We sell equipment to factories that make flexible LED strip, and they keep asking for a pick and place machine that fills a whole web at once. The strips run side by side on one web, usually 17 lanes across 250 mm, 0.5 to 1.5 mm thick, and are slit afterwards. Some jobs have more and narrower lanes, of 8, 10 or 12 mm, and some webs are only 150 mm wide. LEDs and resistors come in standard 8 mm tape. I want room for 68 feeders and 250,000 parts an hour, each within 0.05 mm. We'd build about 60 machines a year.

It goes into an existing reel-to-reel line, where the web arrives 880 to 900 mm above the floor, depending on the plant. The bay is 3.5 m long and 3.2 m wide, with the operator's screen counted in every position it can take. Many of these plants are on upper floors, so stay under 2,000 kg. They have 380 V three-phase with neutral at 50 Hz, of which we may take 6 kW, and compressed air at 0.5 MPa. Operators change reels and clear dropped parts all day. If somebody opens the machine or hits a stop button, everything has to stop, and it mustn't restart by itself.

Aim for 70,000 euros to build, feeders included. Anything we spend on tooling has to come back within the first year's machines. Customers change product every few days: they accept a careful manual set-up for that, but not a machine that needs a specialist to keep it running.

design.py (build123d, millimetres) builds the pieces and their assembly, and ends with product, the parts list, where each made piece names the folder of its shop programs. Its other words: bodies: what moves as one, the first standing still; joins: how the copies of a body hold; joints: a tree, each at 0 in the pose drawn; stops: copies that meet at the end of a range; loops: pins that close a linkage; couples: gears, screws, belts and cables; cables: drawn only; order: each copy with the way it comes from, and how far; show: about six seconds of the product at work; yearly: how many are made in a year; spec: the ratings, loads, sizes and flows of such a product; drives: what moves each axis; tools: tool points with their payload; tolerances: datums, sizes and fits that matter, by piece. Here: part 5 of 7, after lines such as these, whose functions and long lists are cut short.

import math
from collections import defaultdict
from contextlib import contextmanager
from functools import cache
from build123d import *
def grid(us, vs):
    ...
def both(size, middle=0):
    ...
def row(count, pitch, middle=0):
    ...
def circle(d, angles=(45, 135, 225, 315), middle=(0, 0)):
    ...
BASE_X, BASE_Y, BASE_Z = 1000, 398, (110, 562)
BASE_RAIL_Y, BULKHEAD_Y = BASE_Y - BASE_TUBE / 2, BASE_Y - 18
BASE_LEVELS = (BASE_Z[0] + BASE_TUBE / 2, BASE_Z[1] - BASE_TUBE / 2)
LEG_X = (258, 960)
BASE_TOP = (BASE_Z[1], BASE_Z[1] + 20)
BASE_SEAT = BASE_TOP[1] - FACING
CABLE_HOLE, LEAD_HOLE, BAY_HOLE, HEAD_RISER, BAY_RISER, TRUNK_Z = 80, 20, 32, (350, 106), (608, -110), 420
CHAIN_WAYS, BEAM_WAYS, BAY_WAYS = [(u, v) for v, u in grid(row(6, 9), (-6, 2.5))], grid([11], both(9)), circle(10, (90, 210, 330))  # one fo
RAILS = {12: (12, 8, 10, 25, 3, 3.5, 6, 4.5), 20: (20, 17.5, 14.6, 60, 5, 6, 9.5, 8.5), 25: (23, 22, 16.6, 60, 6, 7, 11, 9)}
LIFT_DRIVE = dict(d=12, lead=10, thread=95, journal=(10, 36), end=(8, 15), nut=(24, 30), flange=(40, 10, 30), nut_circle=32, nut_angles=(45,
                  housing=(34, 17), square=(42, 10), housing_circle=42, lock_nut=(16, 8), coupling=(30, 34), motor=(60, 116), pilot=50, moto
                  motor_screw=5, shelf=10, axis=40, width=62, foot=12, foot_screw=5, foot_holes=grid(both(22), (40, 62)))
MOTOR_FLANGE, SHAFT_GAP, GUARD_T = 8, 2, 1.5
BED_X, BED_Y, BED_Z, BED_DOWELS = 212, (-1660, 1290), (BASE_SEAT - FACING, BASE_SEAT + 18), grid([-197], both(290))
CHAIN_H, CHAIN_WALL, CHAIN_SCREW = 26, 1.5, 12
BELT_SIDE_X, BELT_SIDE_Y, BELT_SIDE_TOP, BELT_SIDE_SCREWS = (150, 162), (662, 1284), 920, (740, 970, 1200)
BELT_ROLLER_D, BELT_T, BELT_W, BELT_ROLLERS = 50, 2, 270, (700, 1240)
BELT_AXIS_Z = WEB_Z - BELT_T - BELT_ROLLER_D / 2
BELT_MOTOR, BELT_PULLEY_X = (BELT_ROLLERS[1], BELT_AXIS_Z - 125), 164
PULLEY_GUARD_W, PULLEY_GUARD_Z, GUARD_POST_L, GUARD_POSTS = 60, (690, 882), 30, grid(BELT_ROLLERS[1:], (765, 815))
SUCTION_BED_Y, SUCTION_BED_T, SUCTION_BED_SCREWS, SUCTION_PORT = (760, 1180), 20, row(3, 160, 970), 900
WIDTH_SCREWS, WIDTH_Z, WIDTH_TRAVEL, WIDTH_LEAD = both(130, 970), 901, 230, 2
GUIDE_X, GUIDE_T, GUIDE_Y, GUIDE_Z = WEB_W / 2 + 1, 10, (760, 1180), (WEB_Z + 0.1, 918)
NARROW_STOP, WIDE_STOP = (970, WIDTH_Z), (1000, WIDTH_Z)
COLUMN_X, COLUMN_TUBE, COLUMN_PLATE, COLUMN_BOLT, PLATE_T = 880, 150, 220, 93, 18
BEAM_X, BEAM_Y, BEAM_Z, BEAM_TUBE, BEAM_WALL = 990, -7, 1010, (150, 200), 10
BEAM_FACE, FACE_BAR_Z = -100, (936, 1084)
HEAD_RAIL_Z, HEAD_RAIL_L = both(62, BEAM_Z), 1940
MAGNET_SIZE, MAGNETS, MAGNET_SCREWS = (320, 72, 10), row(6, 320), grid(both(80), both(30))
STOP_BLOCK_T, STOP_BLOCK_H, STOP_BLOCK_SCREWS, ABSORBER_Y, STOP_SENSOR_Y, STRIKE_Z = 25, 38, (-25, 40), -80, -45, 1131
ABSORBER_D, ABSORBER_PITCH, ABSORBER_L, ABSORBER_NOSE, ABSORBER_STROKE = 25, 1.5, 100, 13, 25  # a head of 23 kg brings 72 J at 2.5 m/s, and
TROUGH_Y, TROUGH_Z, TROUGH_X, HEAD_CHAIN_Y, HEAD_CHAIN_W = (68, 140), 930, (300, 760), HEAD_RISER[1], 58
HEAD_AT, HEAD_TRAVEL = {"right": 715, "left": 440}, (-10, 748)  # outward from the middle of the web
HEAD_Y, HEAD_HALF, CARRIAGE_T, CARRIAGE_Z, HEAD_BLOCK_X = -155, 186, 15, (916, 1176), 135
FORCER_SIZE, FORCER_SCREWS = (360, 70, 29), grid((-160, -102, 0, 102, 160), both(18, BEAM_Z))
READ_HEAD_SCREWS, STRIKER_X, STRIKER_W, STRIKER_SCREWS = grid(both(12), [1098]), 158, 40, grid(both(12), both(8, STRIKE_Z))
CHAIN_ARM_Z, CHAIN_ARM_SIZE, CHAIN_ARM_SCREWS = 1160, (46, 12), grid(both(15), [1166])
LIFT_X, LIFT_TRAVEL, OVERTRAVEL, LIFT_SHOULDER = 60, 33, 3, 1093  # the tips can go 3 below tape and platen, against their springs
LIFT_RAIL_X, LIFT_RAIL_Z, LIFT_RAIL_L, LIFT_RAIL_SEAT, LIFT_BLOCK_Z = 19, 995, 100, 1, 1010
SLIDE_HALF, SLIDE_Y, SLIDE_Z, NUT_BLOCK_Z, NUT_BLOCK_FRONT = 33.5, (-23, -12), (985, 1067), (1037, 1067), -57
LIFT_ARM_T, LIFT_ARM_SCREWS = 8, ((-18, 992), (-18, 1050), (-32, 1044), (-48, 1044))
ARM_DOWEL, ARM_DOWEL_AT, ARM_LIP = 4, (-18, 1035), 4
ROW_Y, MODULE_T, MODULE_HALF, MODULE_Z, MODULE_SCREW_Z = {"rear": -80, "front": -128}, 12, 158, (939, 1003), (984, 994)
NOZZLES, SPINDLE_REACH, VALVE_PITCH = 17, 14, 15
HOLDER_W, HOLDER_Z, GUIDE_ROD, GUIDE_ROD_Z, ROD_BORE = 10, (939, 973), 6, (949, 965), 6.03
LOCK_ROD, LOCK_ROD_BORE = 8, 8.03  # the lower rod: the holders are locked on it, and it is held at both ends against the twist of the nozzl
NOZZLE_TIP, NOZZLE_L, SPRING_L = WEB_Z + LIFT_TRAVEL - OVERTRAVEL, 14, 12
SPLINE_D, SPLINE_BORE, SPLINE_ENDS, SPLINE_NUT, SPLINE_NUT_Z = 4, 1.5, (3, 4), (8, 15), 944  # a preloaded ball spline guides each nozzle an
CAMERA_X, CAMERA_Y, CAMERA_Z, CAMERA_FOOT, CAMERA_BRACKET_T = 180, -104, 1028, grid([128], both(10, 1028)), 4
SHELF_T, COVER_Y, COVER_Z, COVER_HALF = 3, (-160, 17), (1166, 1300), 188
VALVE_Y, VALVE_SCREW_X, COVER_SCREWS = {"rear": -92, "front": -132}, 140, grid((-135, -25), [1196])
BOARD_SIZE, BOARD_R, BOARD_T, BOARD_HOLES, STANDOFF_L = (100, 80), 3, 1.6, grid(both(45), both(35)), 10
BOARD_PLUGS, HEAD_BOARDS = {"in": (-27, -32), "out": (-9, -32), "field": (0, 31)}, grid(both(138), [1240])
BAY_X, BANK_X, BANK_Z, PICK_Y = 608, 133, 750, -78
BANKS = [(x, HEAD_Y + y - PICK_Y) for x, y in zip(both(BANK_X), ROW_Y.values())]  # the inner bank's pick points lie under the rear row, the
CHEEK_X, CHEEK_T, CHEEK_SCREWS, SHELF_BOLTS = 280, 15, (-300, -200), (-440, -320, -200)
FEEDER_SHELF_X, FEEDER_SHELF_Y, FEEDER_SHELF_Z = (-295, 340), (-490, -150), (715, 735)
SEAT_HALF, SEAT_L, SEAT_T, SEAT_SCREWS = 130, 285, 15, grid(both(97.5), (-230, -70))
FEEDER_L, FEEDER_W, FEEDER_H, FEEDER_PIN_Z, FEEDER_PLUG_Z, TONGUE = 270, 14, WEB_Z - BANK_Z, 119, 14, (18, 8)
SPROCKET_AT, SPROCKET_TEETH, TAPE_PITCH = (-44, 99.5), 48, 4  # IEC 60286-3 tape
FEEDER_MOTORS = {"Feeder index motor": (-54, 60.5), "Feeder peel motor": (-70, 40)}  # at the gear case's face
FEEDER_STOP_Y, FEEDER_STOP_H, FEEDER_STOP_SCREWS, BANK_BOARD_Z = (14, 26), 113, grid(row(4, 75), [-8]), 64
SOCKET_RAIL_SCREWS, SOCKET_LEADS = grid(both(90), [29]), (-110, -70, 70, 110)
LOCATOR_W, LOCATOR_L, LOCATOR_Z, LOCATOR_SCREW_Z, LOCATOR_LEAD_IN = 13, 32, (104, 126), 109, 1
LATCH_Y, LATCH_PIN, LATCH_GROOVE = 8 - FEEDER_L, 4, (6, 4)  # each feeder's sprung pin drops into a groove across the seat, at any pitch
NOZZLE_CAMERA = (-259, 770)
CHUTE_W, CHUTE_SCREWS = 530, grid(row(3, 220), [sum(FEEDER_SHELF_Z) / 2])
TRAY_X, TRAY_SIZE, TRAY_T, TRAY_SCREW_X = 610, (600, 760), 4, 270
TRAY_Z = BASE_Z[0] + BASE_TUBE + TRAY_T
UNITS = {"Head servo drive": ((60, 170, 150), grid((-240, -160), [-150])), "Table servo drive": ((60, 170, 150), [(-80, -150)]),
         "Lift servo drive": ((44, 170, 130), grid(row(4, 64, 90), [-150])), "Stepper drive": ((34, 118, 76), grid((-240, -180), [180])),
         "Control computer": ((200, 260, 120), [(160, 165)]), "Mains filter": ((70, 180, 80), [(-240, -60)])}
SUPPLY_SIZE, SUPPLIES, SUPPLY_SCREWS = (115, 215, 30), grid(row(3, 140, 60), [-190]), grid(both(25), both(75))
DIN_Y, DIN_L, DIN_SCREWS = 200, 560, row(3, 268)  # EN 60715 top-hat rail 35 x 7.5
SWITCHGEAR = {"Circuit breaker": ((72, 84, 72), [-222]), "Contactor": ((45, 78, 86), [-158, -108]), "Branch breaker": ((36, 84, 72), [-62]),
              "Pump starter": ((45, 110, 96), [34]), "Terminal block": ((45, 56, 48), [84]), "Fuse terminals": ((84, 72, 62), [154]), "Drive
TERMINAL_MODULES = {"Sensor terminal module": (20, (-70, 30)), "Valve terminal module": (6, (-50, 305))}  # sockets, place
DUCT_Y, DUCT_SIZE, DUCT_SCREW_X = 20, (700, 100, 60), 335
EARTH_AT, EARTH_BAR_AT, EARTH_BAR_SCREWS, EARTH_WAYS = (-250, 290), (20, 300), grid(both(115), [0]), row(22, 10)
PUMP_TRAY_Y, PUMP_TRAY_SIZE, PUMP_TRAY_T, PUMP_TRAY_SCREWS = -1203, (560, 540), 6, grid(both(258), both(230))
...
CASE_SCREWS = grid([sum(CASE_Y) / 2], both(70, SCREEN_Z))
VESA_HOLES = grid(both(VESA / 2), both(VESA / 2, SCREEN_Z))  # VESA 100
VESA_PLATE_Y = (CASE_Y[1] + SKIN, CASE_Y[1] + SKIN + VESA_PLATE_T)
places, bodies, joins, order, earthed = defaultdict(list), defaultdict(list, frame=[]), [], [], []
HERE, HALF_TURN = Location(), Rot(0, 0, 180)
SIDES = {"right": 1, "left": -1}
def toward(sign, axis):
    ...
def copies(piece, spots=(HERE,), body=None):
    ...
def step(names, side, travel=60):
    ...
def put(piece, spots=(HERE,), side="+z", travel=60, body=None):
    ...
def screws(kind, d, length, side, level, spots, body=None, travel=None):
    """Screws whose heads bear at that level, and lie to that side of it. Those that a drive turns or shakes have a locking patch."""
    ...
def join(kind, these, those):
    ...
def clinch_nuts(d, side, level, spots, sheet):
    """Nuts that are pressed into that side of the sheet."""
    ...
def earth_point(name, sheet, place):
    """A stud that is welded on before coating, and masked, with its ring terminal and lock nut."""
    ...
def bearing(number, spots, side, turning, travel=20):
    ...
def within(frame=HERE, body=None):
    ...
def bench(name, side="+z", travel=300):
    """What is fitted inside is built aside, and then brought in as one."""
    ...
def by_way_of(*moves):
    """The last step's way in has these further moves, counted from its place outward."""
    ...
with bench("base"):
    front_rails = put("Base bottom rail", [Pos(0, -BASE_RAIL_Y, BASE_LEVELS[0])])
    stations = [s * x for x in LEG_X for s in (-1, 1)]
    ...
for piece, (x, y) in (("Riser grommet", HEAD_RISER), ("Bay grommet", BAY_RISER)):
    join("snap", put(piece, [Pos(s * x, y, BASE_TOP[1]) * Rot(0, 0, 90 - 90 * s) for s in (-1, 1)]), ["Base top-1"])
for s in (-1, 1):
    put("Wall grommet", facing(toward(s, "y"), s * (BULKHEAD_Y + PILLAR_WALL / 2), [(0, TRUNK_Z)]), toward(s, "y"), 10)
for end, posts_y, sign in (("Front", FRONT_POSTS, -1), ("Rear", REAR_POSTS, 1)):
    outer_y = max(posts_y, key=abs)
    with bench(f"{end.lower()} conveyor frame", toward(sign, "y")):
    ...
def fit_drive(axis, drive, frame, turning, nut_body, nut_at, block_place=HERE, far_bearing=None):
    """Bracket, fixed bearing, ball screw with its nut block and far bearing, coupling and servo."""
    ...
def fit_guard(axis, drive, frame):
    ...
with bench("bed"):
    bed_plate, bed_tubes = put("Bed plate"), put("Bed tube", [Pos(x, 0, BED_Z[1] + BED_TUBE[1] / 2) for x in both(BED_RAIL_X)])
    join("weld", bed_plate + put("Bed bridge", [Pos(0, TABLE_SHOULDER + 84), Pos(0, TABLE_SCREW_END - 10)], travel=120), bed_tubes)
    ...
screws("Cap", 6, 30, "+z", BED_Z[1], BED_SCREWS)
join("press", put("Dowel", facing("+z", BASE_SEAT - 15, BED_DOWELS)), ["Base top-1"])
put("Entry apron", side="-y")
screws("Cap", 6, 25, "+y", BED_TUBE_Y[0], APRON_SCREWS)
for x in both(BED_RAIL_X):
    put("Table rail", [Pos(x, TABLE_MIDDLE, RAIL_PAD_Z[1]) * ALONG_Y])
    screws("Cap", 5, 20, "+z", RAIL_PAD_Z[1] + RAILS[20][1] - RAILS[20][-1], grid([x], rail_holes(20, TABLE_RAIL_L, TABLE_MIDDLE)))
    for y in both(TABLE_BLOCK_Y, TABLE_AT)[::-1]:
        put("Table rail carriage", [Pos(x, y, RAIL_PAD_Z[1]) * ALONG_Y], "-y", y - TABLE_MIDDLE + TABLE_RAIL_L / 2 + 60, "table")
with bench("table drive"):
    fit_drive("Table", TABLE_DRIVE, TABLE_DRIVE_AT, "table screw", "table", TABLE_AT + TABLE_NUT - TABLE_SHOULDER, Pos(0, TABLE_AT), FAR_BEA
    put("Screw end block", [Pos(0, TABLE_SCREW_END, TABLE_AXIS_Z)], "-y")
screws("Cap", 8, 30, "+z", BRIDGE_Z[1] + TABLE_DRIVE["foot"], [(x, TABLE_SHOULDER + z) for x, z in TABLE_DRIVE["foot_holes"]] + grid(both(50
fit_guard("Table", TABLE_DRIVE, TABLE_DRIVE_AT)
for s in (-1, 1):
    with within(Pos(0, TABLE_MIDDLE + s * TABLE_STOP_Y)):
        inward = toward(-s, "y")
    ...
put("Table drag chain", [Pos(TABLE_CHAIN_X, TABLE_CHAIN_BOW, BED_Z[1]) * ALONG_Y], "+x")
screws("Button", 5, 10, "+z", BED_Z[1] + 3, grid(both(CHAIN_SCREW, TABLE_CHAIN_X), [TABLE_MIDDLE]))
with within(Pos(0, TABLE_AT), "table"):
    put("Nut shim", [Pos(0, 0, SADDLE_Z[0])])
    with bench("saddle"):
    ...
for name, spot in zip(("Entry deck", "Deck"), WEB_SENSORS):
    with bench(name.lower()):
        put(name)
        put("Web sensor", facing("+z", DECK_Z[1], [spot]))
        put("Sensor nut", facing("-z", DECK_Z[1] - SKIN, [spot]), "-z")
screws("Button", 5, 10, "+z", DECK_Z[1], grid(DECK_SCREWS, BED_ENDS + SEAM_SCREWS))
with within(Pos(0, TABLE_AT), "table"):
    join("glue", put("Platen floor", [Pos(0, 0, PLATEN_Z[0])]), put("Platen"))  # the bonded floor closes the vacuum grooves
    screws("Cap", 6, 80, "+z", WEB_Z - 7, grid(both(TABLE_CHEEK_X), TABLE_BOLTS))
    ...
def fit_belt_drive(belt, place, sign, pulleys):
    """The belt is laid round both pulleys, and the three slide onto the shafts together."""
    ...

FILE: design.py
with bench("belt conveyor"):
    inside, outside = BELT_SIDE_X
    left_side = put("Left belt side")
    shafts = [(6001, BELT_AXES[0], "Idle roller", "idle roller"), (6001, BELT_AXES[1], "Drive roller", "drive roller"),
              (625, WIDTH_AXES[0], "Width motor screw", "front width screw"), (625, WIDTH_AXES[1], "Width lead screw", "rear width screw")]
    for number, spot, _, body in shafts[2:]:
        join("press", bearing(number, facing("-x", -inside, [spot]), "+x", body)[1], left_side)
    join("glue", put("Suction bed", side="+x"), put("Suction bed floor", [Pos(0, SUCTION_PORT, SUCTION_BED_Z[0])], "-z"))
    put("Fixed guide", side="+x")
    screws("Cap", 6, 25, "-x", -outside, SUCTION_BED_HOLES + GUIDE_SCREWS)
    narrow_stop = put("Stop pin", facing("+x", -GUIDE_X, [NARROW_STOP]), "+x")
    for number, spot, piece, body in shafts[:2]:
        with bench(body, "+x"):
            shaft = put(piece, facing("+x", 0, [spot]), body=body)
            for s in (-1, 1):
                join("press", bearing(number, facing(toward(s, "x"), s * inside, [spot]), toward(s, "x"), body, 50)[0], shaft)
    put("Conveyor belt", [Pos(0, sum(BELT_ROLLERS) / 2, BELT_AXIS_Z)], "+x", 350)
    with bench("width guide", "+x"):
        put("Moving guide", body="width guide")
        wide_stop = put("Stop pin", facing("+x", GUIDE_X + GUIDE_T, [WIDE_STOP]), "+x", body="width guide")
        for spot, nut in zip(WIDTH_AXES, ("Width motor nut", "Width lead nut")):
            with within(facing("+x", GUIDE_X + GUIDE_T, [spot])[0], "width guide"):
                put(nut)
                screws("Cap", 3, 10, "+z", WIDTH_NUT_FLANGE, WIDTH_NUT_SCREWS)
    put("Width lead screw", [Pos(0, *WIDTH_AXES[1])], "+x", 350, "rear width screw")
    with bench("motor side", "+x", 360):
        join("press", put("Right belt side"), bearing(625, facing("+x", inside, WIDTH_AXES[1:]), "-x", "rear width screw")[1])
        width_motor = facing("-x", outside, WIDTH_AXES[:1])
        step(copies("Width motor", width_motor) + copies("Width motor screw", [Pos(0, *WIDTH_AXES[0])], "front width screw"), "+x", 360)
        with within(width_motor[0]):
            screws("Cap", 3, 16, "+z", outside - inside, WIDTH_MOTOR_SCREWS)
        with within(facing("+x", inside, [BELT_MOTOR])[0]):
            step(copies("Transport motor") + copies("Transport motor rotor", body="transport rotor"), "-z")
            screws("Cap", 5, 16, "-z", -5, BELT_MOTOR_SCREWS, travel=100)
    screws("Cap", 6, 25, "+x", outside, SUCTION_BED_HOLES)
    put("Vacuum fitting", facing("+x", inside, [SUCTION_PORT_AT]), "+x")
    fit_belt_drive("Transport timing belt", Pos(BELT_PULLEY_X + 14.5, BELT_MOTOR[0], (BELT_MOTOR[1] + BELT_AXIS_Z) / 2) * Rot(90, 0, 0), 1,
                   [("Motor pulley", BELT_MOTOR, 8, 8, "transport rotor"), ("Roller pulley", BELT_AXES[1], 12, 6, "drive roller")])
    fit_belt_drive("Width timing belt", Pos(-BELT_PULLEY_X - 12.5, sum(WIDTH_SCREWS) / 2, WIDTH_Z), -1, [("Width pulley", spot, 5, 5, body) for _, spot, _, body in shafts[2:]])
    put("Guard post", facing("+x", outside, GUARD_POSTS), "+x", 10)
    put("Pulley guard", [Pos(outside, BELT_MOTOR[0])], "+x", 40)
    screws("Button", 5, 10, "+x", outside + GUARD_POST_L + GUARD_T, GUARD_POSTS)
screws("Cap", 6, 35, "-z", BED_Z[0], grid(both(sum(BELT_SIDE_X) / 2), BELT_SIDE_SCREWS))


def fit_board(piece, place):
    with within(place):
        put("Standoff", facing("+z", 0, BOARD_HOLES), travel=10)
        put(piece, [Pos(0, 0, STANDOFF_L)], travel=20)
        screws("Button", 3, 6, "+z", STANDOFF_L + BOARD_T, BOARD_HOLES)


# Columns and beam
column_caps = {}
for hand, s in SIDES.items():
    with within(Pos(s * COLUMN_X, BEAM_Y)):
        with bench(f"{hand} column"):
            column_foot, column = put("Column plate", [Pos(0, 0, BASE_SEAT + PLATE_T) * Rot(180, 0, 0)]), put("Column")
            column_caps[hand] = put("Column plate", [Pos(0, 0, BEAM_BOTTOM - 2 * PLATE_T)])
            join("weld", column_foot + column_caps[hand], column)
        screws("Cap", 12, 35, "+z", BASE_SEAT + PLATE_T, COLUMN_BOLTS)
with bench("beam"):
    beam = put("Beam")
    join("weld", put("Beam face", side="-y") + put("Beam pad", [Pos(x, BEAM_Y, BEAM_BOTTOM) * Rot(180, 0, 0) for x in both(COLUMN_X)], "-z"), beam)
    earth_point("beam", beam, *facing("+y", BEAM_BACK, [(-180, BEAM_Z)]))
screws("Cap", 12, 35, "-z", BEAM_BOTTOM - 2 * PLATE_T, [(x + u, BEAM_Y + v) for x in both(COLUMN_X) for u, v in COLUMN_BOLTS])
for hand, s in SIDES.items():  # the beam is squared to the table's rails, and then each joint is drilled and reamed through both its plates
    with within(Pos(s * COLUMN_X, BEAM_Y)):
        join("press", put("Dowel", facing("+z", BEAM_BOTTOM - PLATE_T - 15, COLUMN_DOWELS), "-z"), column_caps[hand])
        join("press", put("Dowel", facing("+z", BASE_SEAT - 15, COLUMN_DOWELS)), ["Base top-1"])
put("Head rail", facing("-y", BEAM_FACE, grid([0], HEAD_RAIL_Z)), "-y")
screws("Cap", 6, 25, "-y", BEAM_FACE - RAILS[25][1] + RAILS[25][-1], grid(rail_holes(25, HEAD_RAIL_L), HEAD_RAIL_Z))
join("glue", put("Encoder scale", [Pos(0, BEAM_FACE + 7, FACE_BAR_Z[1])]), ["Beam face-1"])


def fit_magnets(xs):
    for place in facing("-y", BEAM_FACE, grid(xs, [BEAM_Z])):
        with within(place):
            put("Magnet track")
            screws("Cap", 5, 16, "+z", MAGNET_SIZE[2] - 5.5, MAGNET_SCREWS)


# Heads. A forcer pulls 3 kN on the magnets: each carriage runs onto the rails at their left end, which has no magnets until both are on.
head_stops, lift_stops, modules, strikers = {}, {}, [], {}
UPRIGHT = Rot(90, 0, 0) * Rot(0, 0, 90)
for (hand, s), tracks in zip(SIDES.items(), (MAGNETS[4:], MAGNETS[1:3])):
    fit_magnets(tracks)
    with within(Pos(s * HEAD_AT[hand], HEAD_Y), f"{hand} head"), bench(f"{hand} carriage", "-x", BEAM_X + s * HEAD_AT[hand] + 220):
        put("Carriage plate")
        put("Head rail carriage", facing("-y", BEAM_FACE - HEAD_Y, HEAD_BLOCKS), "+y")
        screws("Cap", 6, 16, "-y", 6.5, HEAD_BLOCK_SCREWS)
        put("Linear motor forcer", side="+y")
        screws("Cap", 5, 16, "-y", 6.5, FORCER_SCREWS)
        put("Encoder read head", side="+y")
        screws("Cap", 4, 20, "-y", 0, READ_HEAD_SCREWS)
        with within(Pos(s * STRIKER_X, 0)):
            strikers[hand] = put("Striker", side="+y")
            screws("Cap", 6, 20, "-y", 6.5, STRIKER_SCREWS)
        put("Chain arm", side="+y")
        screws("Cap", 6, 20, "-y", 6.5, CHAIN_ARM_SCREWS)
        put("Head buffer", facing(toward(-s, "x"), -s * HEAD_HALF, BUMP_AT), toward(-s, "x"))
fit_magnets(MAGNETS[::3])
for hand, s in SIDES.items():
    with within(Pos(s * HEAD_AT[hand], HEAD_Y), f"{hand} head"):
        for which, x in zip(ROW_Y, both(LIFT_X)):
            module = f"{hand} {which} module"
            modules.append((hand, which, s * HEAD_AT[hand], x))
            with within(Pos(x, 0)):
                put("Lift rail", [Pos(u, LIFT_RAIL_SEAT, LIFT_RAIL_Z) * UPRIGHT for u in both(LIFT_RAIL_X)], "-y")
                screws("Cap", 3, 10, "-y", LIFT_RAIL_SEAT + RAILS[12][-1] - RAILS[12][1], LIFT_RAIL_SCREWS)
                put("Lift rail carriage", [Pos(u, LIFT_RAIL_SEAT, LIFT_BLOCK_Z) * UPRIGHT for u in both(LIFT_RAIL_X)], "-z", 130, module)
                lift_stops[module] = put("Lift stop pin", facing("-y", 0, LIFT_STOPS), "-y")
                with bench(f"{hand} {which} lift", "-y"):
                    fit_drive("Lift", LIFT_DRIVE, Pos(*LIFT_AXIS, LIFT_SHOULDER), f"{hand} {which} screw", module, NUT_BLOCK_Z[1] - LIFT_SHOULDER)
                    with within(body=module):
                        for k in (-1, 1):
                            put(f"{which.title()} lift arm", [Pos(k * LIFT_ARM_X, 0)], toward(k, "x"))
                            if k < 0:
                                with bench(f"{hand} {which} slide", "+x", 80):
                                    slide = put("Lift slide")
                                    for end in (-1, 1):
                                        join("press", put("Arm dowel", facing(toward(end, "x"), end * (SLIDE_HALF - 8), [ARM_DOWEL_AT]), toward(end, "x"), 10), slide)
                            screws("Cap", 4, 16, toward(k, "x"), k * (SLIDE_HALF + LIFT_ARM_T), LIFT_ARM_SCREWS)
                screws("Cap", 5, 20, "-y", -LIFT_DRIVE["foot"], LIFT_BRACKET_SCREWS)
                screws("Cap", 3, 10, "-y", SLIDE_Y[0] + 4, LIFT_BLOCK_SCREWS, module)
                fit_guard("Lift", LIFT_DRIVE, Pos(*LIFT_AXIS, LIFT_SHOULDER))
        for which, x in zip(ROW_Y, both(LIFT_X)):
            with within(Pos(0, ROW_Y[which] + SPINDLE_REACH), f"{hand} {which} module"):
                with bench(f"{hand} {which} nozzles", "-z", 40):
                    join("glue", put("Module plate"), put("Pitch scale", [Pos(0, -2.25, MODULE_Z[1])]))
                    put("Nozzle holder", [Pos(u, -SPINDLE_REACH, HOLDER_Z[0]) for u in NOZZLE_X], "-z")
                    for name, z in zip(("Lock rod", "Guide rod"), GUIDE_ROD_Z):
                        put(name, [Pos(0, 0, z)], "+x", 300)
                    screws("Set", 4, 5, "-z", GUIDE_ROD_Z[0] - LOCK_ROD / 2 - 5, grid([*NOZZLE_X, *both(ROD_LOCK_X)], [0]))
                    screws("Set", 3, 4, "-y", -GUIDE_ROD / 2 - 4, [(-ROD_LOCK_X, GUIDE_ROD_Z[1])])
                    axes = grid(NOZZLE_X, [-SPINDLE_REACH])
                    for u, v in axes:
                        step(copies("Spline nut", [Pos(u, v, SPLINE_NUT_Z)]) + copies("Spline shaft", [Pos(u, v, NOZZLE_TIP)]), "-z")
                    screws("Set", 3, 4, "-y", -SPINDLE_REACH - SPLINE_NUT[0] / 2 - 3.5, grid(NOZZLE_X, [SPLINE_NUT_Z + SPLINE_NUT[1] / 2]))
                    put("Spindle barb", facing("+z", HOLDER_Z[1], axes))
                    put("Spindle spring", facing("+z", SPLINE_NUT_Z - SPRING_L, axes), "-z")
                    seats = put("Nozzle seat", facing("+z", NOZZLE_TIP, axes), "-z")
                    for tip, seat in zip(facing("+z", NOZZLE_TIP, axes), seats):
                        _, ring = step(copies("Nozzle", [tip]) + copies("Nozzle O-ring", [tip]), "-z")
                        join("press", [ring], [seat])
                by_way_of((0, -300, 0))
                screws("Cap", 4, 16, "-y", 4.5 - MODULE_T / 2, grid(both(LIFT_ARM_X, x), MODULE_SCREW_Z))
        for k in (1,) if s > 0 else (1, -1):  # a feeder camera on each head, the mark camera on the left one
            with bench(f"{hand} head camera {2 - (k > 0)}", "-y"):
                put("Camera bracket", [Pos(0, 0, CAMERA_Z) * Rot(0, 90 - 90 * k, 0)])
                with within(Pos(k * CAMERA_X, CAMERA_Y, CAMERA_Z) * Rot(0, 0, 90 - 90 * k)):
                    step(copies("Camera") + copies("Camera light"), "+x")
                    screws("Button", 4, 10, "-x", -CAMERA_SIDE - CAMERA_BRACKET_T, CAMERA_SCREWS)
            screws("Button", 5, 12, "-y", -CAMERA_BRACKET_T, [(k * x, z) for x, z in CAMERA_FOOT])
        with bench(f"{hand} head shelf", travel=150):
            shelf = put("Head shelf")
            clinch_nuts(4, "-z", SHELF_Z[0], VALVE_SCREWS, shelf)
            for k in (-1, 1):
                clinch_nuts(4, toward(-k, "x"), k * (SHELF_SIDE - SHELF_T), COVER_SCREWS, shelf)
            join("snap", put("Lead grommet", facing("+z", SHELF_Z[1], CAMERA_LEADS), travel=10), shelf)
            put("Edge trim", [Pos(0, SHELF_BACK, HEAD_CABLE_Z)], "+y", 10)
            clinch_nuts(5, "-y", SHELF_BACK - SHELF_T, [HEAD_EARTH], shelf)
            earthed.append(f"{hand} head")
            put("Earth terminal", [facing("+y", SHELF_BACK, [HEAD_EARTH])[0] * Rot(0, 0, 90 * s)], "+y", 15)
            screws("Button", 5, 10, "+y", SHELF_BACK + 1, [HEAD_EARTH])
        screws("Cap", 4, 10, "+z", SHELF_Z[1], SHELF_SCREWS)
        for x, z in HEAD_BOARDS:
            fit_board("Output board", Pos(x, SHELF_BACK - SHELF_T, z) * UPRIGHT)
        for y in VALVE_Y.values():
            step(copies("Valve manifold", [Pos(0, y, SHELF_Z[1])]) + copies("Valve coils", [Pos(0, y, SHELF_Z[1])]), "+z")
            screws("Button", 4, 10, "+z", SHELF_Z[1] + 4, grid(both(VALVE_SCREW_X), [y]))
        put("Head cover", travel=150)
        for k in (-1, 1):
            screws("Button", 4, 8, toward(k, "x"), k * COVER_HALF, COVER_SCREWS)
    head_stops[hand] = []
    for x, k in zip(STOP_BLOCKS, (s, -s)):
        with within(Pos(s * x, 0)):
            with bench(f"{hand} stop {len(head_stops[hand]) + 1}", "+y"):
                put("Stop block")
                absorber = put("Shock absorber", facing(toward(k, "x"), k * STOP_BLOCK_T / 2, [(ABSORBER_Y, STRIKE_Z)]), toward(k, "x"), ABSORBER_L)
                head_stops[hand].append(strikers[hand] + absorber)
                put("Absorber nut", facing(toward(-k, "x"), -k * STOP_BLOCK_T / 2, [(ABSORBER_Y, STRIKE_Z)]), toward(-k, "x"), ABSORBER_L)
                put("Limit sensor", facing(toward(k, "x"), k * STOP_BLOCK_T / 2, [(STOP_SENSOR_Y, STRIKE_Z)]), toward(k, "x"))
            screws("Cap", 10, 50, "+z", BEAM_TOP + STOP_BLOCK_H, grid([0], STOP_BLOCK_SCREWS))
    with within(Pos(s * sum(TROUGH_X) / 2, 0)), bench(f"{hand} trough", "+y"):
        clinch_nuts(5, "-z", TROUGH_Z, TROUGH_NUTS, put("Chain trough"))
    screws("Button", 5, 10, "+y", BEAM_BACK + SHELF_T, [(s * sum(TROUGH_X) / 2 + u, z) for u, z in TROUGH_SCREWS])
    put(f"{hand.title()} head drag chain", [Pos(s * HEAD_CHAIN_BOW[hand], HEAD_CHAIN_Y, TROUGH_Z + SHELF_T) * Rot(0, 0, 90 - 90 * s)], toward(s, "x"), 700)
    screws("Button", 5, 10, "+z", TROUGH_Z + SHELF_T + 3, grid([s * CHAIN_ANCHOR], both(CHAIN_SCREW, HEAD_CHAIN_Y)))
    screws("Button", 5, 12, "-z", CHAIN_ARM_Z - 3, grid([s * HEAD_AT[hand]], both(CHAIN_SCREW, HEAD_CHAIN_Y)), f"{hand} head")


# Feeder bays
feeder_axes = []

for hand, s in SIDES.items():
    inward, edge, banks = toward(-s, "x"), s * FEEDER_SHELF_X[0], sorted((s * x, y) for x, y in BANKS)
    with within(Pos(s * BAY_X, 0)):
        with bench(f"{hand} feeder stand", "-y"):
            put("Feeder shelf", [Pos(0, 0, sum(FEEDER_SHELF_Z) / 2) * Rot(0, 90 - 90 * s, 0)])
            put("Feeder cheek", [Pos(x, 0) for x in both(CHEEK_X)], "-z")
            screws("Cap", 6, 30, "+z", FEEDER_SHELF_Z[1], grid(both(CHEEK_X), SHELF_BOLTS))
            put("Tape chute", side="+y", travel=300)
            screws("Button", 5, 10, "+y", FEEDER_SHELF_Y[1] + SKIN, CHUTE_SCREWS)
            put("Camera post", [Pos(edge - 3 * s, 0)], inward)
            screws("Cap", 5, 16, inward, edge - 6 * s, CAMERA_POST_SCREWS)
            with within(Pos(edge - s * (6 + CAMERA_SIDE), *NOZZLE_CAMERA) * Rot(0, 0, 90 + 90 * s) * Rot(180, 0, 0)):  # looks up at the nozzles
                step(copies("Camera") + copies("Camera light"), "+x")
                screws("Cap", 4, 12, "-x", -CAMERA_SIDE - 6, CAMERA_SCREWS)
            for bank in banks:
                with within(Pos(*bank, BANK_Z)):
                    put("Feeder seat")
                    screws("Cap", 6, 30, "-z", FEEDER_SHELF_Z[0] - BANK_Z, SEAT_SCREWS)
                    put("Feeder stop", side="+y")
                    screws("Cap", 5, 20, "+y", FEEDER_STOP_Y[1], FEEDER_STOP_SCREWS)
                    put("Feeder socket rail", side="-y")
                    screws("Cap", 4, 10, "-y", FEEDER_STOP_Y[0] - 3, SOCKET_RAIL_SCREWS)
                    put("Feeder locator", [Pos(u, 0) for u in NOZZLE_X], travel=15)
                    screws("Set", 4, 6, "+y", FEEDER_STOP_Y[1] + 6, grid(NOZZLE_X, [LOCATOR_SCREW_Z]))
                    fit_board("Output board", facing("+y", FEEDER_STOP_Y[1], [(0, BANK_BOARD_Z)])[0])
        screws("Cap", 8, 35, "-z", BASE_TOP[0], grid(both(CHEEK_X), CHEEK_SCREWS), travel=130)
        by_way_of((0, -300, 0))
        for x, y in banks:
            with within(Pos(x, y, BANK_Z)):
                for u in NOZZLE_X:
                    feeder_axes.append((s * BAY_X + x + u, y + SPROCKET_AT[0], BANK_Z + SPROCKET_AT[1]))
                    motors = [copies(name, [Pos(u, *at)])[0] for name, at in FEEDER_MOTORS.items()]
                    step(copies("Feeder", [Pos(u, 0)]) + motors + copies("Feeder sprocket", [Pos(u, *SPROCKET_AT)], f"sprocket {len(feeder_axes)}"), "-y", 300)
                    put("Feeder latch", [Pos(u, LATCH_Y, TONGUE[1])], travel=15)


# Electrics and air
def fit_units(names):
    for name in names:
        put(name, facing("+z", 0, UNITS[name][1]))
        screws("Button", 4, 8, "+z", 3, unit_ears(name))


def fasten_tray():
    by_way_of((0, 800, 0))
    for y in both(BASE_RAIL_Y):
        screws("Button", 5, 10, "+z", 0, grid(both(TRAY_SCREW_X), [y]))
        by_way_of((0, math.copysign(80, y), 0))


with within(Pos(TRAY_X, 0, TRAY_Z)):
    with bench("drive tray", "+z", 12):
        earth_point("drive tray", put("Drive tray"), Pos(*EARTH_AT))
        fit_units(name for name in UNITS if name != "Mains filter")
        for name, (ways, spot) in TERMINAL_MODULES.items():
            put(name, [Pos(*spot)])
            screws("Button", 4, 8, "+z", 3, module_ears(ways, spot))
        for name, spot in TRAY_BOARDS.items():
            fit_board(name, Pos(*spot))
    fasten_tray()
with within(Pos(-TRAY_X, 0, TRAY_Z)):
    with bench("power tray", "+z", 12):
        earth_point("power tray", put("Power tray"), Pos(*EARTH_AT))
        fit_units(["Mains filter"])
        put("Power supply", facing("+z", 0, SUPPLIES))
        screws("Button", 4, 8, "-z", -TRAY_T, [(x + u, y + v) for x, y in SUPPLIES for u, v in SUPPLY_SCREWS])
        din_rail = put("DIN rail", [Pos(0, DIN_Y)])
        screws("Button", 4, 6, "+z", 1, grid(DIN_SCREWS, [DIN_Y]))
        for name, (_, xs) in SWITCHGEAR.items():
            join("snap", put(name, [Pos(x, DIN_Y) for x in xs]), din_rail)
        with within(Pos(*EARTH_BAR_AT)):
            put("Earth bar")
            screws("Cap", 4, 16, "+z", 10, EARTH_BAR_SCREWS)
    fasten_tray()
put("Wiring duct", [Pos(0, DUCT_Y, TRAY_Z)], travel=180)
by_way_of((1400, 0, 0))
for x in both(DUCT_SCREW_X):
    screws("Button", 4, 8, "+z", TRAY_Z + 2, [(x, DUCT_Y)], travel=200)
    by_way_of((0, 450, 0))
with within(Pos(0, PUMP_TRAY_Y, PUMP_TRAY_Z)):
    with bench("pump tray", "+z", 12):
        earth_point("pump tray", put("Pump tray"), Pos(*PUMP_EARTH_AT))
        with within(Pos(*PUMP_AT)):
            put("Pump mount", facing("+z", 0, PUMP_FEET))
            put("Vacuum pump", [Pos(0, 0, 20)])
            screws("Cap", 6, 12, "+z", 26, PUMP_FEET)
        with within(Pos(*AIR_UNIT_AT)):
            put("Air service unit")
            screws("Button", 5, 10, "+z", 3, AIR_UNIT_SCREWS)
        with within(Pos(*CLAMP_VALVE_AT)):
            put("Clamp valve")
            screws("Cap", 3, 25, "+z", 18, CLAMP_VALVE_SCREWS)
        for units, d, holes in ((REGULATORS, 5, REGULATOR_SCREWS), (AIR_VALVES, 4, AIR_VALVE_SCREWS)):
            for name, spots in units.items():
                put(name, facing("+z", 0, spots))
                screws("Button", d, 10, "+z", 3, [(x + u, y + v) for x, y in spots for u, v in holes])
    by_way_of((-620, 0, 0))
    for s, spots in ((-1, PUMP_TRAY_SCREWS[:2]), (1, PUMP_TRAY_SCREWS[2:])):
        screws("Button", 5, 12, "+z", 0, spots)
        by_way_of((s * 80, 0, 0))


# Pillars
for hand, s in SIDES.items():
    out, inward = toward(s, "x"), toward(-s, "x")
    with bench(f"{hand} pillar", out):
        shell = put(f"{hand.title()} pillar shell")
        join("weld", put("Door ledge", [Pos(s * (OUTER_SKIN[0] - LEDGE_T / 2), y, DOOR_AT[1]) for y in both(DOOR_SCREW_Y, DOOR_AT[0])], inward, 200), shell)
        brace = put("Pillar brace", side=inward, travel=200) if s > 0 else []
        with bench(f"{hand} pillar wall", inward):
            wall = put("Pillar wall", [Pos(s * sum(WALL_X) / 2, 0)])
            clinch_nuts(5, out, s * WALL_X[1], [HOOD_STOP], wall)
            clinch_nuts(4, out, s * WALL_X[1], SWITCH_SCREWS, wall)
            clinch_nuts(5, inward, s * BASE_X, [CONDUIT_CLIP], wall)
            join("weld", put("Tube ledge", [Pos(s * (BASE_X - TUBE_LEDGE[0] / 2), y, z - (CROSS_TUBE - 2 + TUBE_LEDGE[2]) / 2) for y, z in CROSS_TUBES], inward), wall)
            for name, spot in PILLAR_EARTHS.items():
                earth_point(f"{hand} {name}", wall, *facing(inward, s * BASE_X, [spot]))
        with bench(f"{hand} pillar cap"):
            cap = put(f"{hand.title()} pillar cap")
            if s > 0:
                clinch_nuts(4, "-z", TOP_SKIN[0], [(TOWER_AT[0] + u, TOWER_AT[1] + v) for u, v in TOWER_SCREWS], cap)
        join("weld", wall + cap, shell)
        join("weld", brace, wall)
        join("weld", put("Wall strut boss", facing(inward, s * BASE_X, [STRUT_FOOT]), inward), wall)
        join("snap", put("Lead grommet", facing(inward, s * BASE_X, WALL_LEADS), inward, 10), wall)
    screws("Cap", 8, 16, out, s * WALL_X[1], PILLAR_BOLTS, travel=170)
    put("Stop pin", facing(inward, s * BASE_X, [HOOD_STOP]), inward, 12)
    put("Wall grommet", facing(out, s * WALL_X[1], [PILLAR_CABLE_HOLE]), out, 10)
    put("Door switch", facing(inward, s * (OUTER_SKIN[0] - LEDGE_T), [DOOR_SWITCH_AT]), inward)
    screws("Cap", 4, 16, inward, s * (OUTER_SKIN[0] - LEDGE_T - DOOR_SWITCH_T), DOOR_SWITCH_SCREWS)
    put("Control strip", [Pos(s * STRIP_X, -CABINET_Y)], "-y")
    stop_place, *button_places = facing("-y", -CABINET_Y - SKIN, grid([s * STRIP_X], (STOP_BUTTON_Z, *BUTTON_Z)))
    step(copies("Emergency stop body", [stop_place]) + copies("Emergency stop head", [stop_place]), "-y")
    put("Red push button", [button_places.pop(3)], "-y")
    put("Push button", button_places, "-y")
    put("Button nut", facing("+y", FRONT_SKIN[1], grid([s * STRIP_X], (STOP_BUTTON_Z, *BUTTON_Z))), "+y")
put("Isolator body", facing("+y", CABINET_Y, [ISOLATOR_AT]), "-y")
put("Isolator knob", facing("+y", CABINET_Y, [ISOLATOR_AT]), "+y")
screws("Cap", 4, 16, "+y", CABINET_Y + 6, ISOLATOR_SCREWS)
put("Mains gland", facing("+y", CABINET_Y, [MAINS_GLAND]), "+y")
put("Gland nut", facing("-y", CABINET_Y - SKIN, [MAINS_GLAND]), "-y")
put("Wrist strap socket", facing("-y", -CABINET_Y, WRIST_SOCKETS), "-y")
put("Socket nut", facing("+y", FRONT_SKIN[1], WRIST_SOCKETS), "+y")
put("Hood switch", [Pos(BASE_X, 0)], "-x", 20)
screws("Cap", 4, 25, "-x", BASE_X - SWITCH_T, SWITCH_SCREWS)
put("Conduit clip", [Pos(WALL_X[1], *CONDUIT_CLIP)], "+x", 200)
screws("Button", 5, 10, "+x", WALL_X[1] + 2, [CONDUIT_CLIP], travel=200)
put("Hose grommet", facing("+x", CABINET_X, [HOSE_HOLE]), "+x")
with within(Pos(*TOWER_AT, ROOF_Z)):
    step(copies("Signal tower") + [copies(f"{colour} lens", [Pos(0, 0, z)])[0] for colour, z in zip(("Green", "Amber", "Red"), TOWER_LENSES)], "+z")
    screws("Button", 4, 10, "+z", 4, TOWER_SCREWS)


# Cross tubes and panels
def fit_fan(sign, axis, face, at):
    inward = toward(-sign, axis)
    place = facing(inward, sign * (face - SKIN), [at])
    step(copies("Fan frame", place) + copies("Fan rotor", place), inward)
    screws("Button", 4, 10, toward(sign, axis), sign * face, fan_screws(at))


for k, ((y, z), piece) in enumerate(zip(CROSS_TUBES, ("Hinge tube", "Rear tube", "Rear tube"))):
    with within(Pos(0, y, z)):
        with bench(f"cross tube {k + 1}", "+y" if k else "+z", 100):
            cross_tube = put(piece)
            for s in (-1, 1):
                join("weld", put("Tube plug", [Pos(s * (BASE_X - CROSS_PLUG / 2), 0)], toward(s, "x")), cross_tube)
        for s in (-1, 1):
            screws("Cap", 6, 12, toward(s, "x"), s * WALL_X[1], CROSS_BOLTS, travel=170)
for (hand, s), turn in zip(SIDES.items(), (HERE, HALF_TURN)):
    join("snap", put("Hole plug", facing(toward(s, "x"), s * CABINET_X, PILLAR_BOLTS + TUBE_BOLTS), toward(s, "x"), 10), [f"{hand.title()} pillar shell-1"])
    earth = [(s * PANEL_EARTH[0], PANEL_EARTH[1])]
    with bench(f"{hand} front panel", "-y"):
        earth_point(f"{hand} front panel", put("Front panel", [Pos(0, SKIN / 2 - CABINET_Y) * turn]), *facing("+y", FRONT_SKIN[1], earth))
    put("Sill", [Pos(s * (SILL_END + PANEL_X[0]) / 2, -CABINET_Y)], "-y")
    screws("Button", 5, 10, "-y", -CABINET_Y, grid([s * x for x in PANEL_SCREW_X], (BASE_LEVELS[0], PANEL_SCREW_Z, SILL_SCREW_Z)))
    with bench(f"{hand} rear panel", "+y"):
        earth_point(f"{hand} rear panel", put("Lower rear panel", [Pos(0, CABINET_Y - SKIN / 2) * turn]), *facing("-y", CABINET_Y - SKIN, earth))
        fit_fan(1, "y", CABINET_Y, (s * REAR_FAN[0], REAR_FAN[1]))
    screws("Button", 5, 10, "+y", CABINET_Y, [(s * x, z) for x, z in LOWER_REAR_SCREWS])
with bench("roof"):
    earth_point("roof", put("Roof"), *facing("-z", TOP_SKIN[0], [(-TOP_EARTH_X, 250)]))
screws("Button", 5, 10, "+z", ROOF_Z, grid(HINGE_X, [CROSS_TUBES[1][0]]))

# Conveyor shrouds
with bench("front shroud", "+x", 5):
    nose, chin = put("Nose"), put("Chin", [Pos(0, CHIN_Y)], "+y")
    join("weld", nose + put("Inlet recess", [Pos(0, CHIN_Y + SKIN)], "+y"), chin)
    join("weld", put("Right front side", side="+x"), nose + chin)
    put("Air inlet", facing("-y", CHIN_Y + RECESS_DEPTH, [AIR_INLET]), "-y")
    put("Inlet nut", facing("+y", CHIN_Y + RECESS_DEPTH + SKIN, [AIR_INLET]), "+y")
    earth_point("front shroud", chin, *facing("+y", CHIN_Y + SKIN, [(PUMP_EARTH_AT[0], PANEL_EARTH[1])]))
by_way_of((0, -1500, 0))
with bench("rear shroud", "+x", 5):
    tail = put("Tail")
    rear_side = put("Right rear side", side="+x")
    join("weld", rear_side, tail)
    clinch_nuts(5, "-z", RIM_Z - SKIN, REAR_COVER_SCREWS[3:], rear_side)
    stop_place = facing("+y", TAIL_Y, [REAR_STOP_AT])
    step(copies("Emergency stop body", stop_place) + copies("Emergency stop head", stop_place), "+y")
    put("Button nut", facing("-y", TAIL_Y - SKIN, [REAR_STOP_AT]), "-y")
    earth_point("rear shroud", tail, *facing("-y", TAIL_Y - SKIN, [(0, PANEL_EARTH[1])]))
by_way_of((0, 1000, 0))
screws("Button", 5, 10, "+y", TAIL_Y, grid(both(LEG_X[0]), [TAIL_SCREW_Z]))
with bench("left front side", "-x", 28):
    earth_point("left front side", put("Left front side"), *facing("+x", -SIDE_SKIN[0], [(-540, PANEL_EARTH[1])]))
by_way_of((0, -1500, 0))
with bench("left rear side", "-x", 28):
    rear_side = put("Left rear side")
    clinch_nuts(5, "-z", RIM_Z - SKIN, REAR_COVER_SCREWS[:3], rear_side)
    earth_point("left rear side", rear_side, *facing("+x", -SIDE_SKIN[0], [(700, PANEL_EARTH[1])]))
by_way_of((0, 1000, 0))
with bench("rear cover"):
    earth_point("rear cover", put("Rear cover", [Pos(0, 0, RIM_Z)]), *facing("-z", RIM_Z, [(-205, 715)]))
screws("Button", 5, 10, "+z", RIM_Z + SKIN, REAR_COVER_SCREWS)
for s in (-1, 1):
    screws("Button", 5, 10, toward(s, "x"), s * SHROUD_X, [spot for spot in FRONT_SIDE_SCREWS + REAR_SIDE_SCREWS if s > 0 or spot not in HATCH_SCREWS])
    fit_fan(s, "x", SHROUD_X, FAN_AT)
with within(Pos(-SHROUD_X, 0)):
    with bench("hatch", "-x"):
        earth_point("hatch", put("Hatch"), *facing("+x", 0, [(PUMP_TRAY_Y + 240, 420)]))
    screws("Button", 5, 12, "-x", -SKIN, HATCH_SCREWS)

# Entry guide
with bench("entry guide", "-y", 150):
    entry_roller = put("Entry roller", facing("+x", 0, [ENTRY_ROLLER]), body="entry roller")
    for hand, s in SIDES.items():
        inner, _ = bearing(688, facing(toward(s, "x"), s * ARM_X, [ENTRY_ROLLER]), toward(s, "x"), "entry roller")
        join("press", inner, entry_roller)
        put(f"{hand.title()} entry arm", [Pos(s * ARM_X, 0)], toward(s, "x"))
        if s > 0:
            with within(Pos(0, *IONISER_AT)):
                step(copies("Ioniser bar") + copies("Ioniser emitter", facing("+z", 13, EMITTERS)), "-x")
        screws("Cap", 4, 20, toward(s, "x"), s * (ARM_X + ARM_T), grid([IONISER_AT[0]], both(IONISER_SCREW, IONISER_AT[1])))
screws("Cap", 5, 40, "+z", ARM_TOP, grid(both(ARM_X + ARM_T / 2), ARM_SCREWS))
put("Edge guide", [Pos(0, EDGE_GUIDE_Y)])
screws("Button", 4, 8, "+z", APRON_Z[1] + EDGE_GUIDE_T, grid(EDGE_GUIDE_HOLES[-2:], [EDGE_GUIDE_Y]))

# Hood
STRUT_LEAN = math.degrees(math.atan2(STRUT_HEAD[0] - STRUT_FOOT[0], STRUT_HEAD[1] - STRUT_FOOT[1]))
for hand, s in SIDES.items():
    inward = toward(-s, "x")
    step(copies("Gas spring rod", [Pos(s * STRUT_X, *STRUT_FOOT) * Rot(-STRUT_LEAN, 0, 0)], f"{hand} strut rod")
         + copies("Gas spring tube", [Pos(s * STRUT_X, *STRUT_HEAD) * Rot(180 - STRUT_LEAN, 0, 0)], f"{hand} strut tube"), "-y", 200)
    put("Strut pin", facing(inward, s * (STRUT_X + 6), [STRUT_FOOT]), inward, 30)
with within(body="hood"):
    with bench("hood", "-y"):
        hood = put("Hood")
        join("weld", put("Hood bar", [Pos(0, HINGE_AT[0] - HINGE_SCREW[1], TOP_SKIN[0])], "-z"), hood)
        earth_point("hood", hood, *facing("-z", TOP_SKIN[0], [(-TOP_EARTH_X, HINGE_AT[0] - 55)]))
        for s in (1, -1):
            cheek = put("Hood cheek", [Pos(s * sum(HOOD_CHEEK) / 2, 0)], toward(s, "x"))
            join("weld", hood + put("Hood strut boss", facing(toward(-s, "x"), s * HOOD_CHEEK[0], [STRUT_HEAD]), toward(-s, "x")), cheek)
        for spot in PANE_AT:
            tape = put("Glazing tape", facing("+y", FRONT_SKIN[1], [spot]), "+y")
            join("glue", hood + put("Window", facing("+y", FRONT_SKIN[1] + TAPE_T, [spot]), "+y"), tape)
        put("Hood handle", [Pos(0, -CABINET_Y - HANDLE_SIZE[0] / 2, HANDLE_Z)], "-y")
        screws("Button", 5, 10, "+y", FRONT_SKIN[1], grid(HANDLE_SCREWS, [HANDLE_Z]))
        put("Switch actuator", [Pos(HOOD_CHEEK[0], 0)], "-x", 20)
        screws("Button", 3, 12, "-x", HOOD_CHEEK[0] - ACTUATOR_T, ACTUATOR_SCREWS)
for x in HINGE_X:
    step(copies("Hinge roof leaf", [Pos(x, *HINGE_AT)]) + copies("Hinge hood leaf", [Pos(x, *HINGE_AT)], "hood"), "+z")
for s, body in ((1, "frame"), (-1, "hood")):
    screws("Button", 5, 10, "+z", ROOF_Z + 2, grid(HINGE_HOLES, [HINGE_AT[0] + s * HINGE_SCREW[1]]), body)
for s in SIDES.values():
    put("Strut pin", facing(toward(-s, "x"), s * (STRUT_X + 6), [STRUT_HEAD]), toward(-s, "x"), 40, "hood")
    by_way_of((0, 700, 0))
for (hand, s), turn in zip(SIDES.items(), (HERE, HALF_TURN)):
    with bench(f"{hand} upper panel", "+y"):
        earth_point(f"{hand} upper panel", put("Upper rear panel", [Pos(0, CABINET_Y - SKIN / 2) * turn]), *facing("-y", CABINET_Y - SKIN, [(s * TOP_EARTH_X, 1370)]))
    screws("Button", 5, 10, "+y", CABINET_Y, grid([s * x for x in ROOF_SCREW_X[3:]], REAR_SCREW_Z[1:]))

# Monitor and side doors
put("Monitor bracket", side="+x")
screws("Cap", 6, 20, "-x", OUTER_SKIN[0] - BRACE_T, BRACKET_SCREWS)
put("Friction washer", facing("+z", BRACKET_Z[1], [PIVOT_AT]))
with within(body="monitor"), bench("monitor arm", travel=60):
    put("Monitor arm")
    swing_stop = put("Lift stop pin", facing("-z", SWING_ARM_Z[0], [(PIVOT_AT[0] + SWING_STOP_R, PIVOT_AT[1])]), "-z")
put("Monitor pivot", facing("+z", BRACKET_Z[1], [PIVOT_AT]))
with within(Pos(CASE_X, 0), "monitor"):
    put("Monitor plate", side="-y")
    monitor_back = put("Monitor back", side="-y")
    screws("Cap", 6, 25, "-y", CASE_Y[1], BACK_SCREWS)
    put("Display", side="-y")
    screws("Cap", 4, 16, "+y", VESA_PLATE_Y[1], VESA_HOLES)
    with bench("monitor case", "-y"):
        bezel = put("Monitor bezel")
        join("weld", put("Monitor case", side="+y"), bezel)
    for s in (-1, 1):
        screws("Button", 4, 8, toward(s, "x"), s * CASE_W / 2, CASE_SCREWS)
    join("rests", put("Keyboard", [Pos(0, (TRAY_FRONT + CASE_Y[0]) / 2 + 1, CASE_Z[0] + SKIN)]), bezel)
    join("rests", put("Mouse", [Pos(60, MOUSE_FRONT + 60, MOUSE_Z + SKIN)], "+x", 200), monitor_back)
for s in (-1, 1):
    with bench(f"{'right' if s > 0 else 'left'} side door", toward(s, "x"), 30):
        side_door = put("Side door", [Pos(s * sum(OUTER_SKIN) / 2, *DOOR_AT)], toward(s, "x"), 10)
        join("glue", put("Door actuator", facing(toward(-s, "x"), s * OUTER_SKIN[0], [DOOR_ACTUATOR_AT]), toward(-s, "x")), side_door)
    screws("Button", 5, 10, toward(s, "x"), s * CABINET_X, grid(both(DOOR_SCREW_Y, DOOR_AT[0]), [DOOR_AT[1] + z for z in DOOR_SCREW_Z]))


# ---------------------------------------------------------------- Cables and hoses
# 380 V, three phases and neutral, 16 A: gland, isolator, breaker, filter, all of four poles. Ahead of the contactors: supplies 1 and 2 on their fuses.
# Behind both contactors, in series: the head and table drives and the pump's starter on 380 V, and the 220 V branch breaker, 10 A, for the four lift drives and supply 3.
# Earth: its own stud on the power tray, then the earth bar, with a wire to the base, the beam, each head, tray, pillar and cover; roof, hood and upper panels go by the pillars.
#   The chain troughs are screwed to the beam on bare seats. Motors: by their cables.
# 24 V logic, 14.6 A, supply 1: computer (which feeds display and cameras), safety relay, ioniser. Each 24 V branch has its fuse terminal.
# 24 V field, 14.6 A, supply 2: the boards with their valves and sensors; their four-core cable also carries the computer's RS-485 line.
# 24 V drives, 14.6 A, supply 3, dead when the contactors are open: stepper drives (4 A), the feeders' socket rails (7 A), lift brakes (1.2 A), fans (0.7 A) and the air's dump valve.
#   Each bank's output board triggers its 17 feeders, one bank of a bay at a time.
# Forcers and read heads: head servo drives. Lift servos, brakes and encoders: lift servo drives. All through the heads' drag chains.
# Table servo and encoder: table servo drive. Transport and width motors with their encoders: stepper drives. All drives: the computer's field bus.
# Nozzle valves: the heads' output boards. Clamp, blow-off and table valves, pump starter and signal tower: a plug each on the valve terminal module, with a ribbon to the tray's output board.
# Limit and web sensors, pressure switch, push buttons and the safety relay's state: a plug each on the sensor terminal module, with a ribbon to the input board.
# Three stop buttons, the hood switch and both door switches: safety relay, stop category 1. Its instant contacts call the quick stop of all seven servo drives (a head stands within 55 mm and 0.05 s).
#   After 0.3 s its delayed contacts take their torque and drop both contactors: every motor is then without power, the lift brakes close and the air is dumped.
#   It resets only by the right pillar's lowest button, and only if both contactors' mirror contacts show them open. In a power cut the dynamic brakes stop heads and table.
#   A reset also opens the dump valve, which still needs a relay to keep the air off until the start.
# Air, 0.5 MPa: service unit and dump valve; a regulator at 0.2 MPa and the clamp valve to the cylinders; a regulator at 0.02 MPa and a blow-off valve to each head.
# Vacuum, 80 kPa: to both heads' valve islands; through the table valve to the platen; through a regulator at 5 kPa to the belt's suction bed,
#   where it presses the belt down with 105 N and costs 0.7 N m. The belt holds the web while the table returns; the line's unwinder keeps it taut.
POWER, FEEDBACK, SIGNAL, MAINS, EARTH, AIR, VACUUM = "#e8701a plastic", "#2f8f4e plastic", "grey plastic", "black rubber", "#b5c92a plastic", "#2f7fe0 plastic", "#c9d3da plastic"
cables, body_of = [], {copy: body for body, names in bodies.items() for copy in names}


def port(piece, k, at, side, lead=40):
    """Where a cable leaves copy k of a piece, from a spot given in the piece's coordinates, and the end of its straight lead, both in the assembly's."""
    return [(body_of[f"{piece}-{k}"], (places[piece][k - 1] * Pos(Vector(at) + Vector(WAYS[side]) * d)).position) for d in (0, lead)]


def via(*points, body="frame", origin=(0, 0, 0)):
    return [(body, Vector(origin) + Vector(p)) for p in points]


def trunk(*points, across=4, pitch=9):
    """A way that several cables share: each one taken from it lies beside the last."""
    lanes = row(across, pitch)
    return iter([via(*points, origin=(lanes[i], lanes[j], lanes[(i + j) % across])) for i in range(across) for j in range(across)])


def cable(d, finish, start, *ways, to):
    """From port to port through the corners of its ways, each rounded to a radius of four diameters where there is room."""
    corners = [*start, *[c for way in ways for c in way], *to[::-1]]
    legs = [b - a for (_, a), (_, b) in zip(corners, corners[1:])]
    wanted = [0, *[4 * d * math.tan(math.radians(a.get_angle(b)) / 2) + 1 for a, b in zip(legs, legs[1:])], 0]
    share = [min(1, 0.95 * leg.length / (a + b)) for leg, a, b in zip(legs, wanted, wanted[1:])]
    back = [0, *[w * min(a, b) for w, a, b in zip(wanted[1:], share, share[1:])], 0]
    through = [(corners[k + end][0], corners[k + end][1] + leg.normalized() * back[k + end] * (1 - 2 * end), leg.normalized()) for k, leg in enumerate(legs) for end in (0, 1)]
    cables.append({"d": d, "finish": finish, "through": [[body, [round(v, 1) for v in at], [round(v, 3) for v in way]] for body, at, way in through]})


def unit_plug(name, k, which, along=0, lead=60):
    _, depth, h = UNITS[name][0]
    return port(name, k, (-4, row(3, depth / 3)[("supply", "signal", "output").index(which)] + along, h + 10), "+z", lead)


def board_plug(k, which, along=0, lead=40, piece="Output board"):
    return port(piece, k, (BOARD_PLUGS[which][0] + along, BOARD_PLUGS[which][1], BOARD_T), "+z", lead)


def clamp(name, k, side, x=0, lead=60):
    _, depth, h = SWITCHGEAR[name][0]
    return port(name, k, (x, side * depth / 2, 0.5 * h), toward(side, "y"), lead)


def supply_terminal(k, x):
    return port("Power supply", k, (x, SUPPLY_SIZE[1] / 2 - 8, 18), "+z", 110)


def chain_lane(piece, lower, upper, rise, body, lane, layer):
    """Through a drag chain, from its fixed end."""
    place, r = places[piece][0], (rise - CHAIN_H) / 2 + layer
    bow = [(x, lane, z) for x, z in circle(2 * r / math.cos(math.pi / 24), range(-75, 90, 30), (0, rise / 2))]
    points = [(-lower, lane, rise / 2 - r), *bow, (-upper, lane, rise / 2 + r)]
    return [(body if k else "frame", (place * Pos(p)).position) for k, p in enumerate(points)]


def top_clamps(name, count):
    return iter([port(name, 1, (x, y, SWITCHGEAR[name][0][2]), "+z", 80) for x in row(count // 2, 9.5) for y in (-12, 12)])


def earth_lug(name, lead=40):
    return port("Earth terminal", earthed.index(name) + 1, (0, 15, 5), "+z", lead)


def riser(at, s, way):
    """Up through one way of a sealing grommet in the base's top."""
    return via(*[(s * (at[0] + way[0]), at[1] + s * way[1], z) for z in (440, 650)])


mains, starter = top_clamps("Terminal block", 8), top_clamps("Pump starter", 4)
terminals, switched = top_clamps("Fuse terminals", 16), top_clamps("Drive fuse terminals", 12)
earth_bar = iter([port("Earth bar", 1, (x, 0, 5), "+z", 170) for x in EARTH_WAYS])

inputs, outputs = (iter([port(name, 1, (*at, 30), "+z", 150) for at in module_sockets(ways)]) for name, (ways, _) in TERMINAL_MODULES.items())
camera_ports = iter([unit_plug("Control computer", 1, "output", y, 90) for y in row(6, 10)])
duct = trunk((-390, DUCT_Y, 300), (-300, DUCT_Y, TRAY_Z + 30), (300, DUCT_Y, TRAY_Z + 30), (390, DUCT_Y, 390), across=6, pitch=8)
front_way = trunk((0, -900, TRUNK_Z), (0, -480, TRUNK_Z), (0, -280, TRUNK_Z), (150, -60, TRUNK_Z), across=5)
rear_way = trunk((0, 480, TRUNK_Z), (0, 280, TRUNK_Z), (150, 150, TRUNK_Z))
pillar_way = {s: trunk((s * STRIP_X, -270, 640), (s * STRIP_X, -270, PILLAR_CABLE_HOLE[1]), (s * STRIP_X, *PILLAR_CABLE_HOLE), (s * 880, *PILLAR_CABLE_HOLE)) for s in (-1, 1)}

# Mains, earth and the 24 V rails
gland = port("Mains gland", 1, (0, 0, 90), "-z", 200)
cable(14, MAINS, gland, to=port("Isolator body", 1, (-12, 12, -50), "-z", 65))
cable(4, EARTH, port("Mains gland", 1, (0, 5, -9), "-z", 41), next(pillar_way[-1])[2:], to=earth_lug("power tray"))
for name, way in (("power tray", []), ("base", []), ("left rear panel", []), ("left front panel", via((-660, -350, 420))),
                  ("drive tray", via((360, 300, 400))), ("right rear panel", via((640, 290, 410))), ("right front panel", via((660, -290, 420), (205, -250, 420))),
                  ("pump tray", next(front_way)[:3]), ("front shroud", via((205, -1000, 480)) + next(front_way)[:3]), ("hatch", next(front_way)[:3]), ("left front side", next(front_way)[1:3]),
                  ("rear shroud", next(rear_way)[:2]), ("left rear side", next(rear_way)[:2]), ("rear cover", via((-220, 700, 660), (-220, 700, 480)) + next(rear_way)[:2]),
                  ("left pillar", via((-880, 185, 420))), ("right pillar", via((880, 185, 420)) + next(duct)[::-1]), ("beam", via((-180, 160, 850)) + riser(HEAD_RISER, -1, BEAM_WAYS[1])[::-1])):
    cable(4, EARTH, earth_lug(name), way, to=next(earth_bar))
for name, hand, way in (("right upper panel", "right", []), ("left upper panel", "left", []), ("roof", "left", []), ("hood", "left", via((-TOP_EARTH_X, -180, 1380), (-TOP_EARTH_X, -60, 1380), (-TOP_EARTH_X, 100, 1410)))):
    cable(4, EARTH, earth_lug(name), way, to=earth_lug(f"{hand} pillar top"))
cable(10, MAINS, port("Isolator body", 1, (12, -12, -50), "-z", 50), next(pillar_way[-1])[2:], via((-832, 302, 400)), to=clamp("Circuit breaker", 1, 1))
cable(10, MAINS, clamp("Circuit breaker", 1, -1), to=unit_plug("Mains filter", 1, "output"))
cable(10, MAINS, unit_plug("Mains filter", 1, "supply"), via((-760, 0, 340)), to=clamp("Contactor", 1, -1))
cable(8, MAINS, unit_plug("Mains filter", 1, "signal"), to=next(mains))
cable(8, MAINS, clamp("Contactor", 1, 1, -8), to=clamp("Contactor", 2, 1, 8))
cable(10, MAINS, clamp("Contactor", 2, -1), next(duct), to=unit_plug("Head servo drive", 1, "supply", -12))
cable(7, MAINS, clamp("Contactor", 2, -1, 14, 40), to=clamp("Branch breaker", 1, -1, 9, 37))
branch = top_clamps("Branch breaker", 2)
cable(8, MAINS, next(branch), next(duct), to=unit_plug("Lift servo drive", 1, "supply", -12, 90))
for k, (source, fuses) in enumerate(((mains, terminals), (mains, terminals), (branch, switched)), 1):
    cable(7, MAINS, next(source), to=supply_terminal(k, -35))
    cable(7, SIGNAL, supply_terminal(k, 25), to=next(fuses))
cable(8, MAINS, clamp("Contactor", 2, -1, -14, 80), to=clamp("Pump starter", 1, -1))
cable(9, MAINS, next(starter), next(front_way)[2::-1], to=port("Vacuum pump", 1, (-40, -100, 212), "-x"))
cable(6, SIGNAL, next(terminals), next(duct), to=unit_plug("Control computer", 1, "supply"))
cable(5, SIGNAL, next(terminals), next(duct), to=unit_plug("Control computer", 1, "signal", -20))
cable(5, SIGNAL, next(terminals), next(duct), to=board_plug(1, "in", lead=130, piece="Input board"))
TRAY_BOARD = len(places["Output board"])
cable(5, SIGNAL, board_plug(1, "out", piece="Input board"), to=board_plug(TRAY_BOARD, "in"))
for name, plug in zip(TERMINAL_MODULES, (board_plug(1, "field", piece="Input board"), board_plug(TRAY_BOARD, "field"))):  # ribbons
    cable(1, SIGNAL, plug, to=port(name, 1, (0, 18, 26), "+z", 26))
cable(4, SIGNAL, next(starter), next(duct), to=next(outputs))
cable(5, SIGNAL, next(switched), next(duct), to=unit_plug("Lift servo drive", 1, "output", -12, 70))  # for the brakes; it goes on in the drives' supply cable
for k in (1, 2):
    cable(6, SIGNAL, next(switched), next(duct), to=unit_plug("Stepper drive", k, "supply", lead=100))
    cable(4, SIGNAL, port("Fan frame", k, (-50, 62, 25), "+z", 100), next(duct)[::-1] if k == 1 else [], to=next(switched))
    cable(4, SIGNAL, port("Fan frame", 2 + k, (0, FAN_SIZE / 2, 14), "+y"), next(front_way)[1:3], to=next(switched))

# Supply, quick stop with torque-off, and field bus from drive to drive
SERVO_DRIVES = [(name, k + 1) for name in UNITS if "servo" in name for k in range(len(UNITS[name][1]))]
for a, b in zip(SERVO_DRIVES, SERVO_DRIVES[1:]):
    if b != ("Lift servo drive", 1):  # the lifts have their own branch
        cable(8, MAINS, unit_plug(*a, "supply", 12), to=unit_plug(*b, "supply", -12))
    cable(5, SIGNAL, unit_plug(*a, "signal", 18, 75), to=unit_plug(*b, "signal", -18, 75))
BUS = [("Stepper drive", 2), ("Stepper drive", 1), *SERVO_DRIVES, ("Control computer", 1)]
for a, b in zip(BUS, BUS[1:]):
    cable(5, SIGNAL, unit_plug(*a, "signal", 0), to=unit_plug(*b, "signal", -10))

# Stop circuit, and the controls in the pillars
RESET_BUTTON = ("Push button", 4)
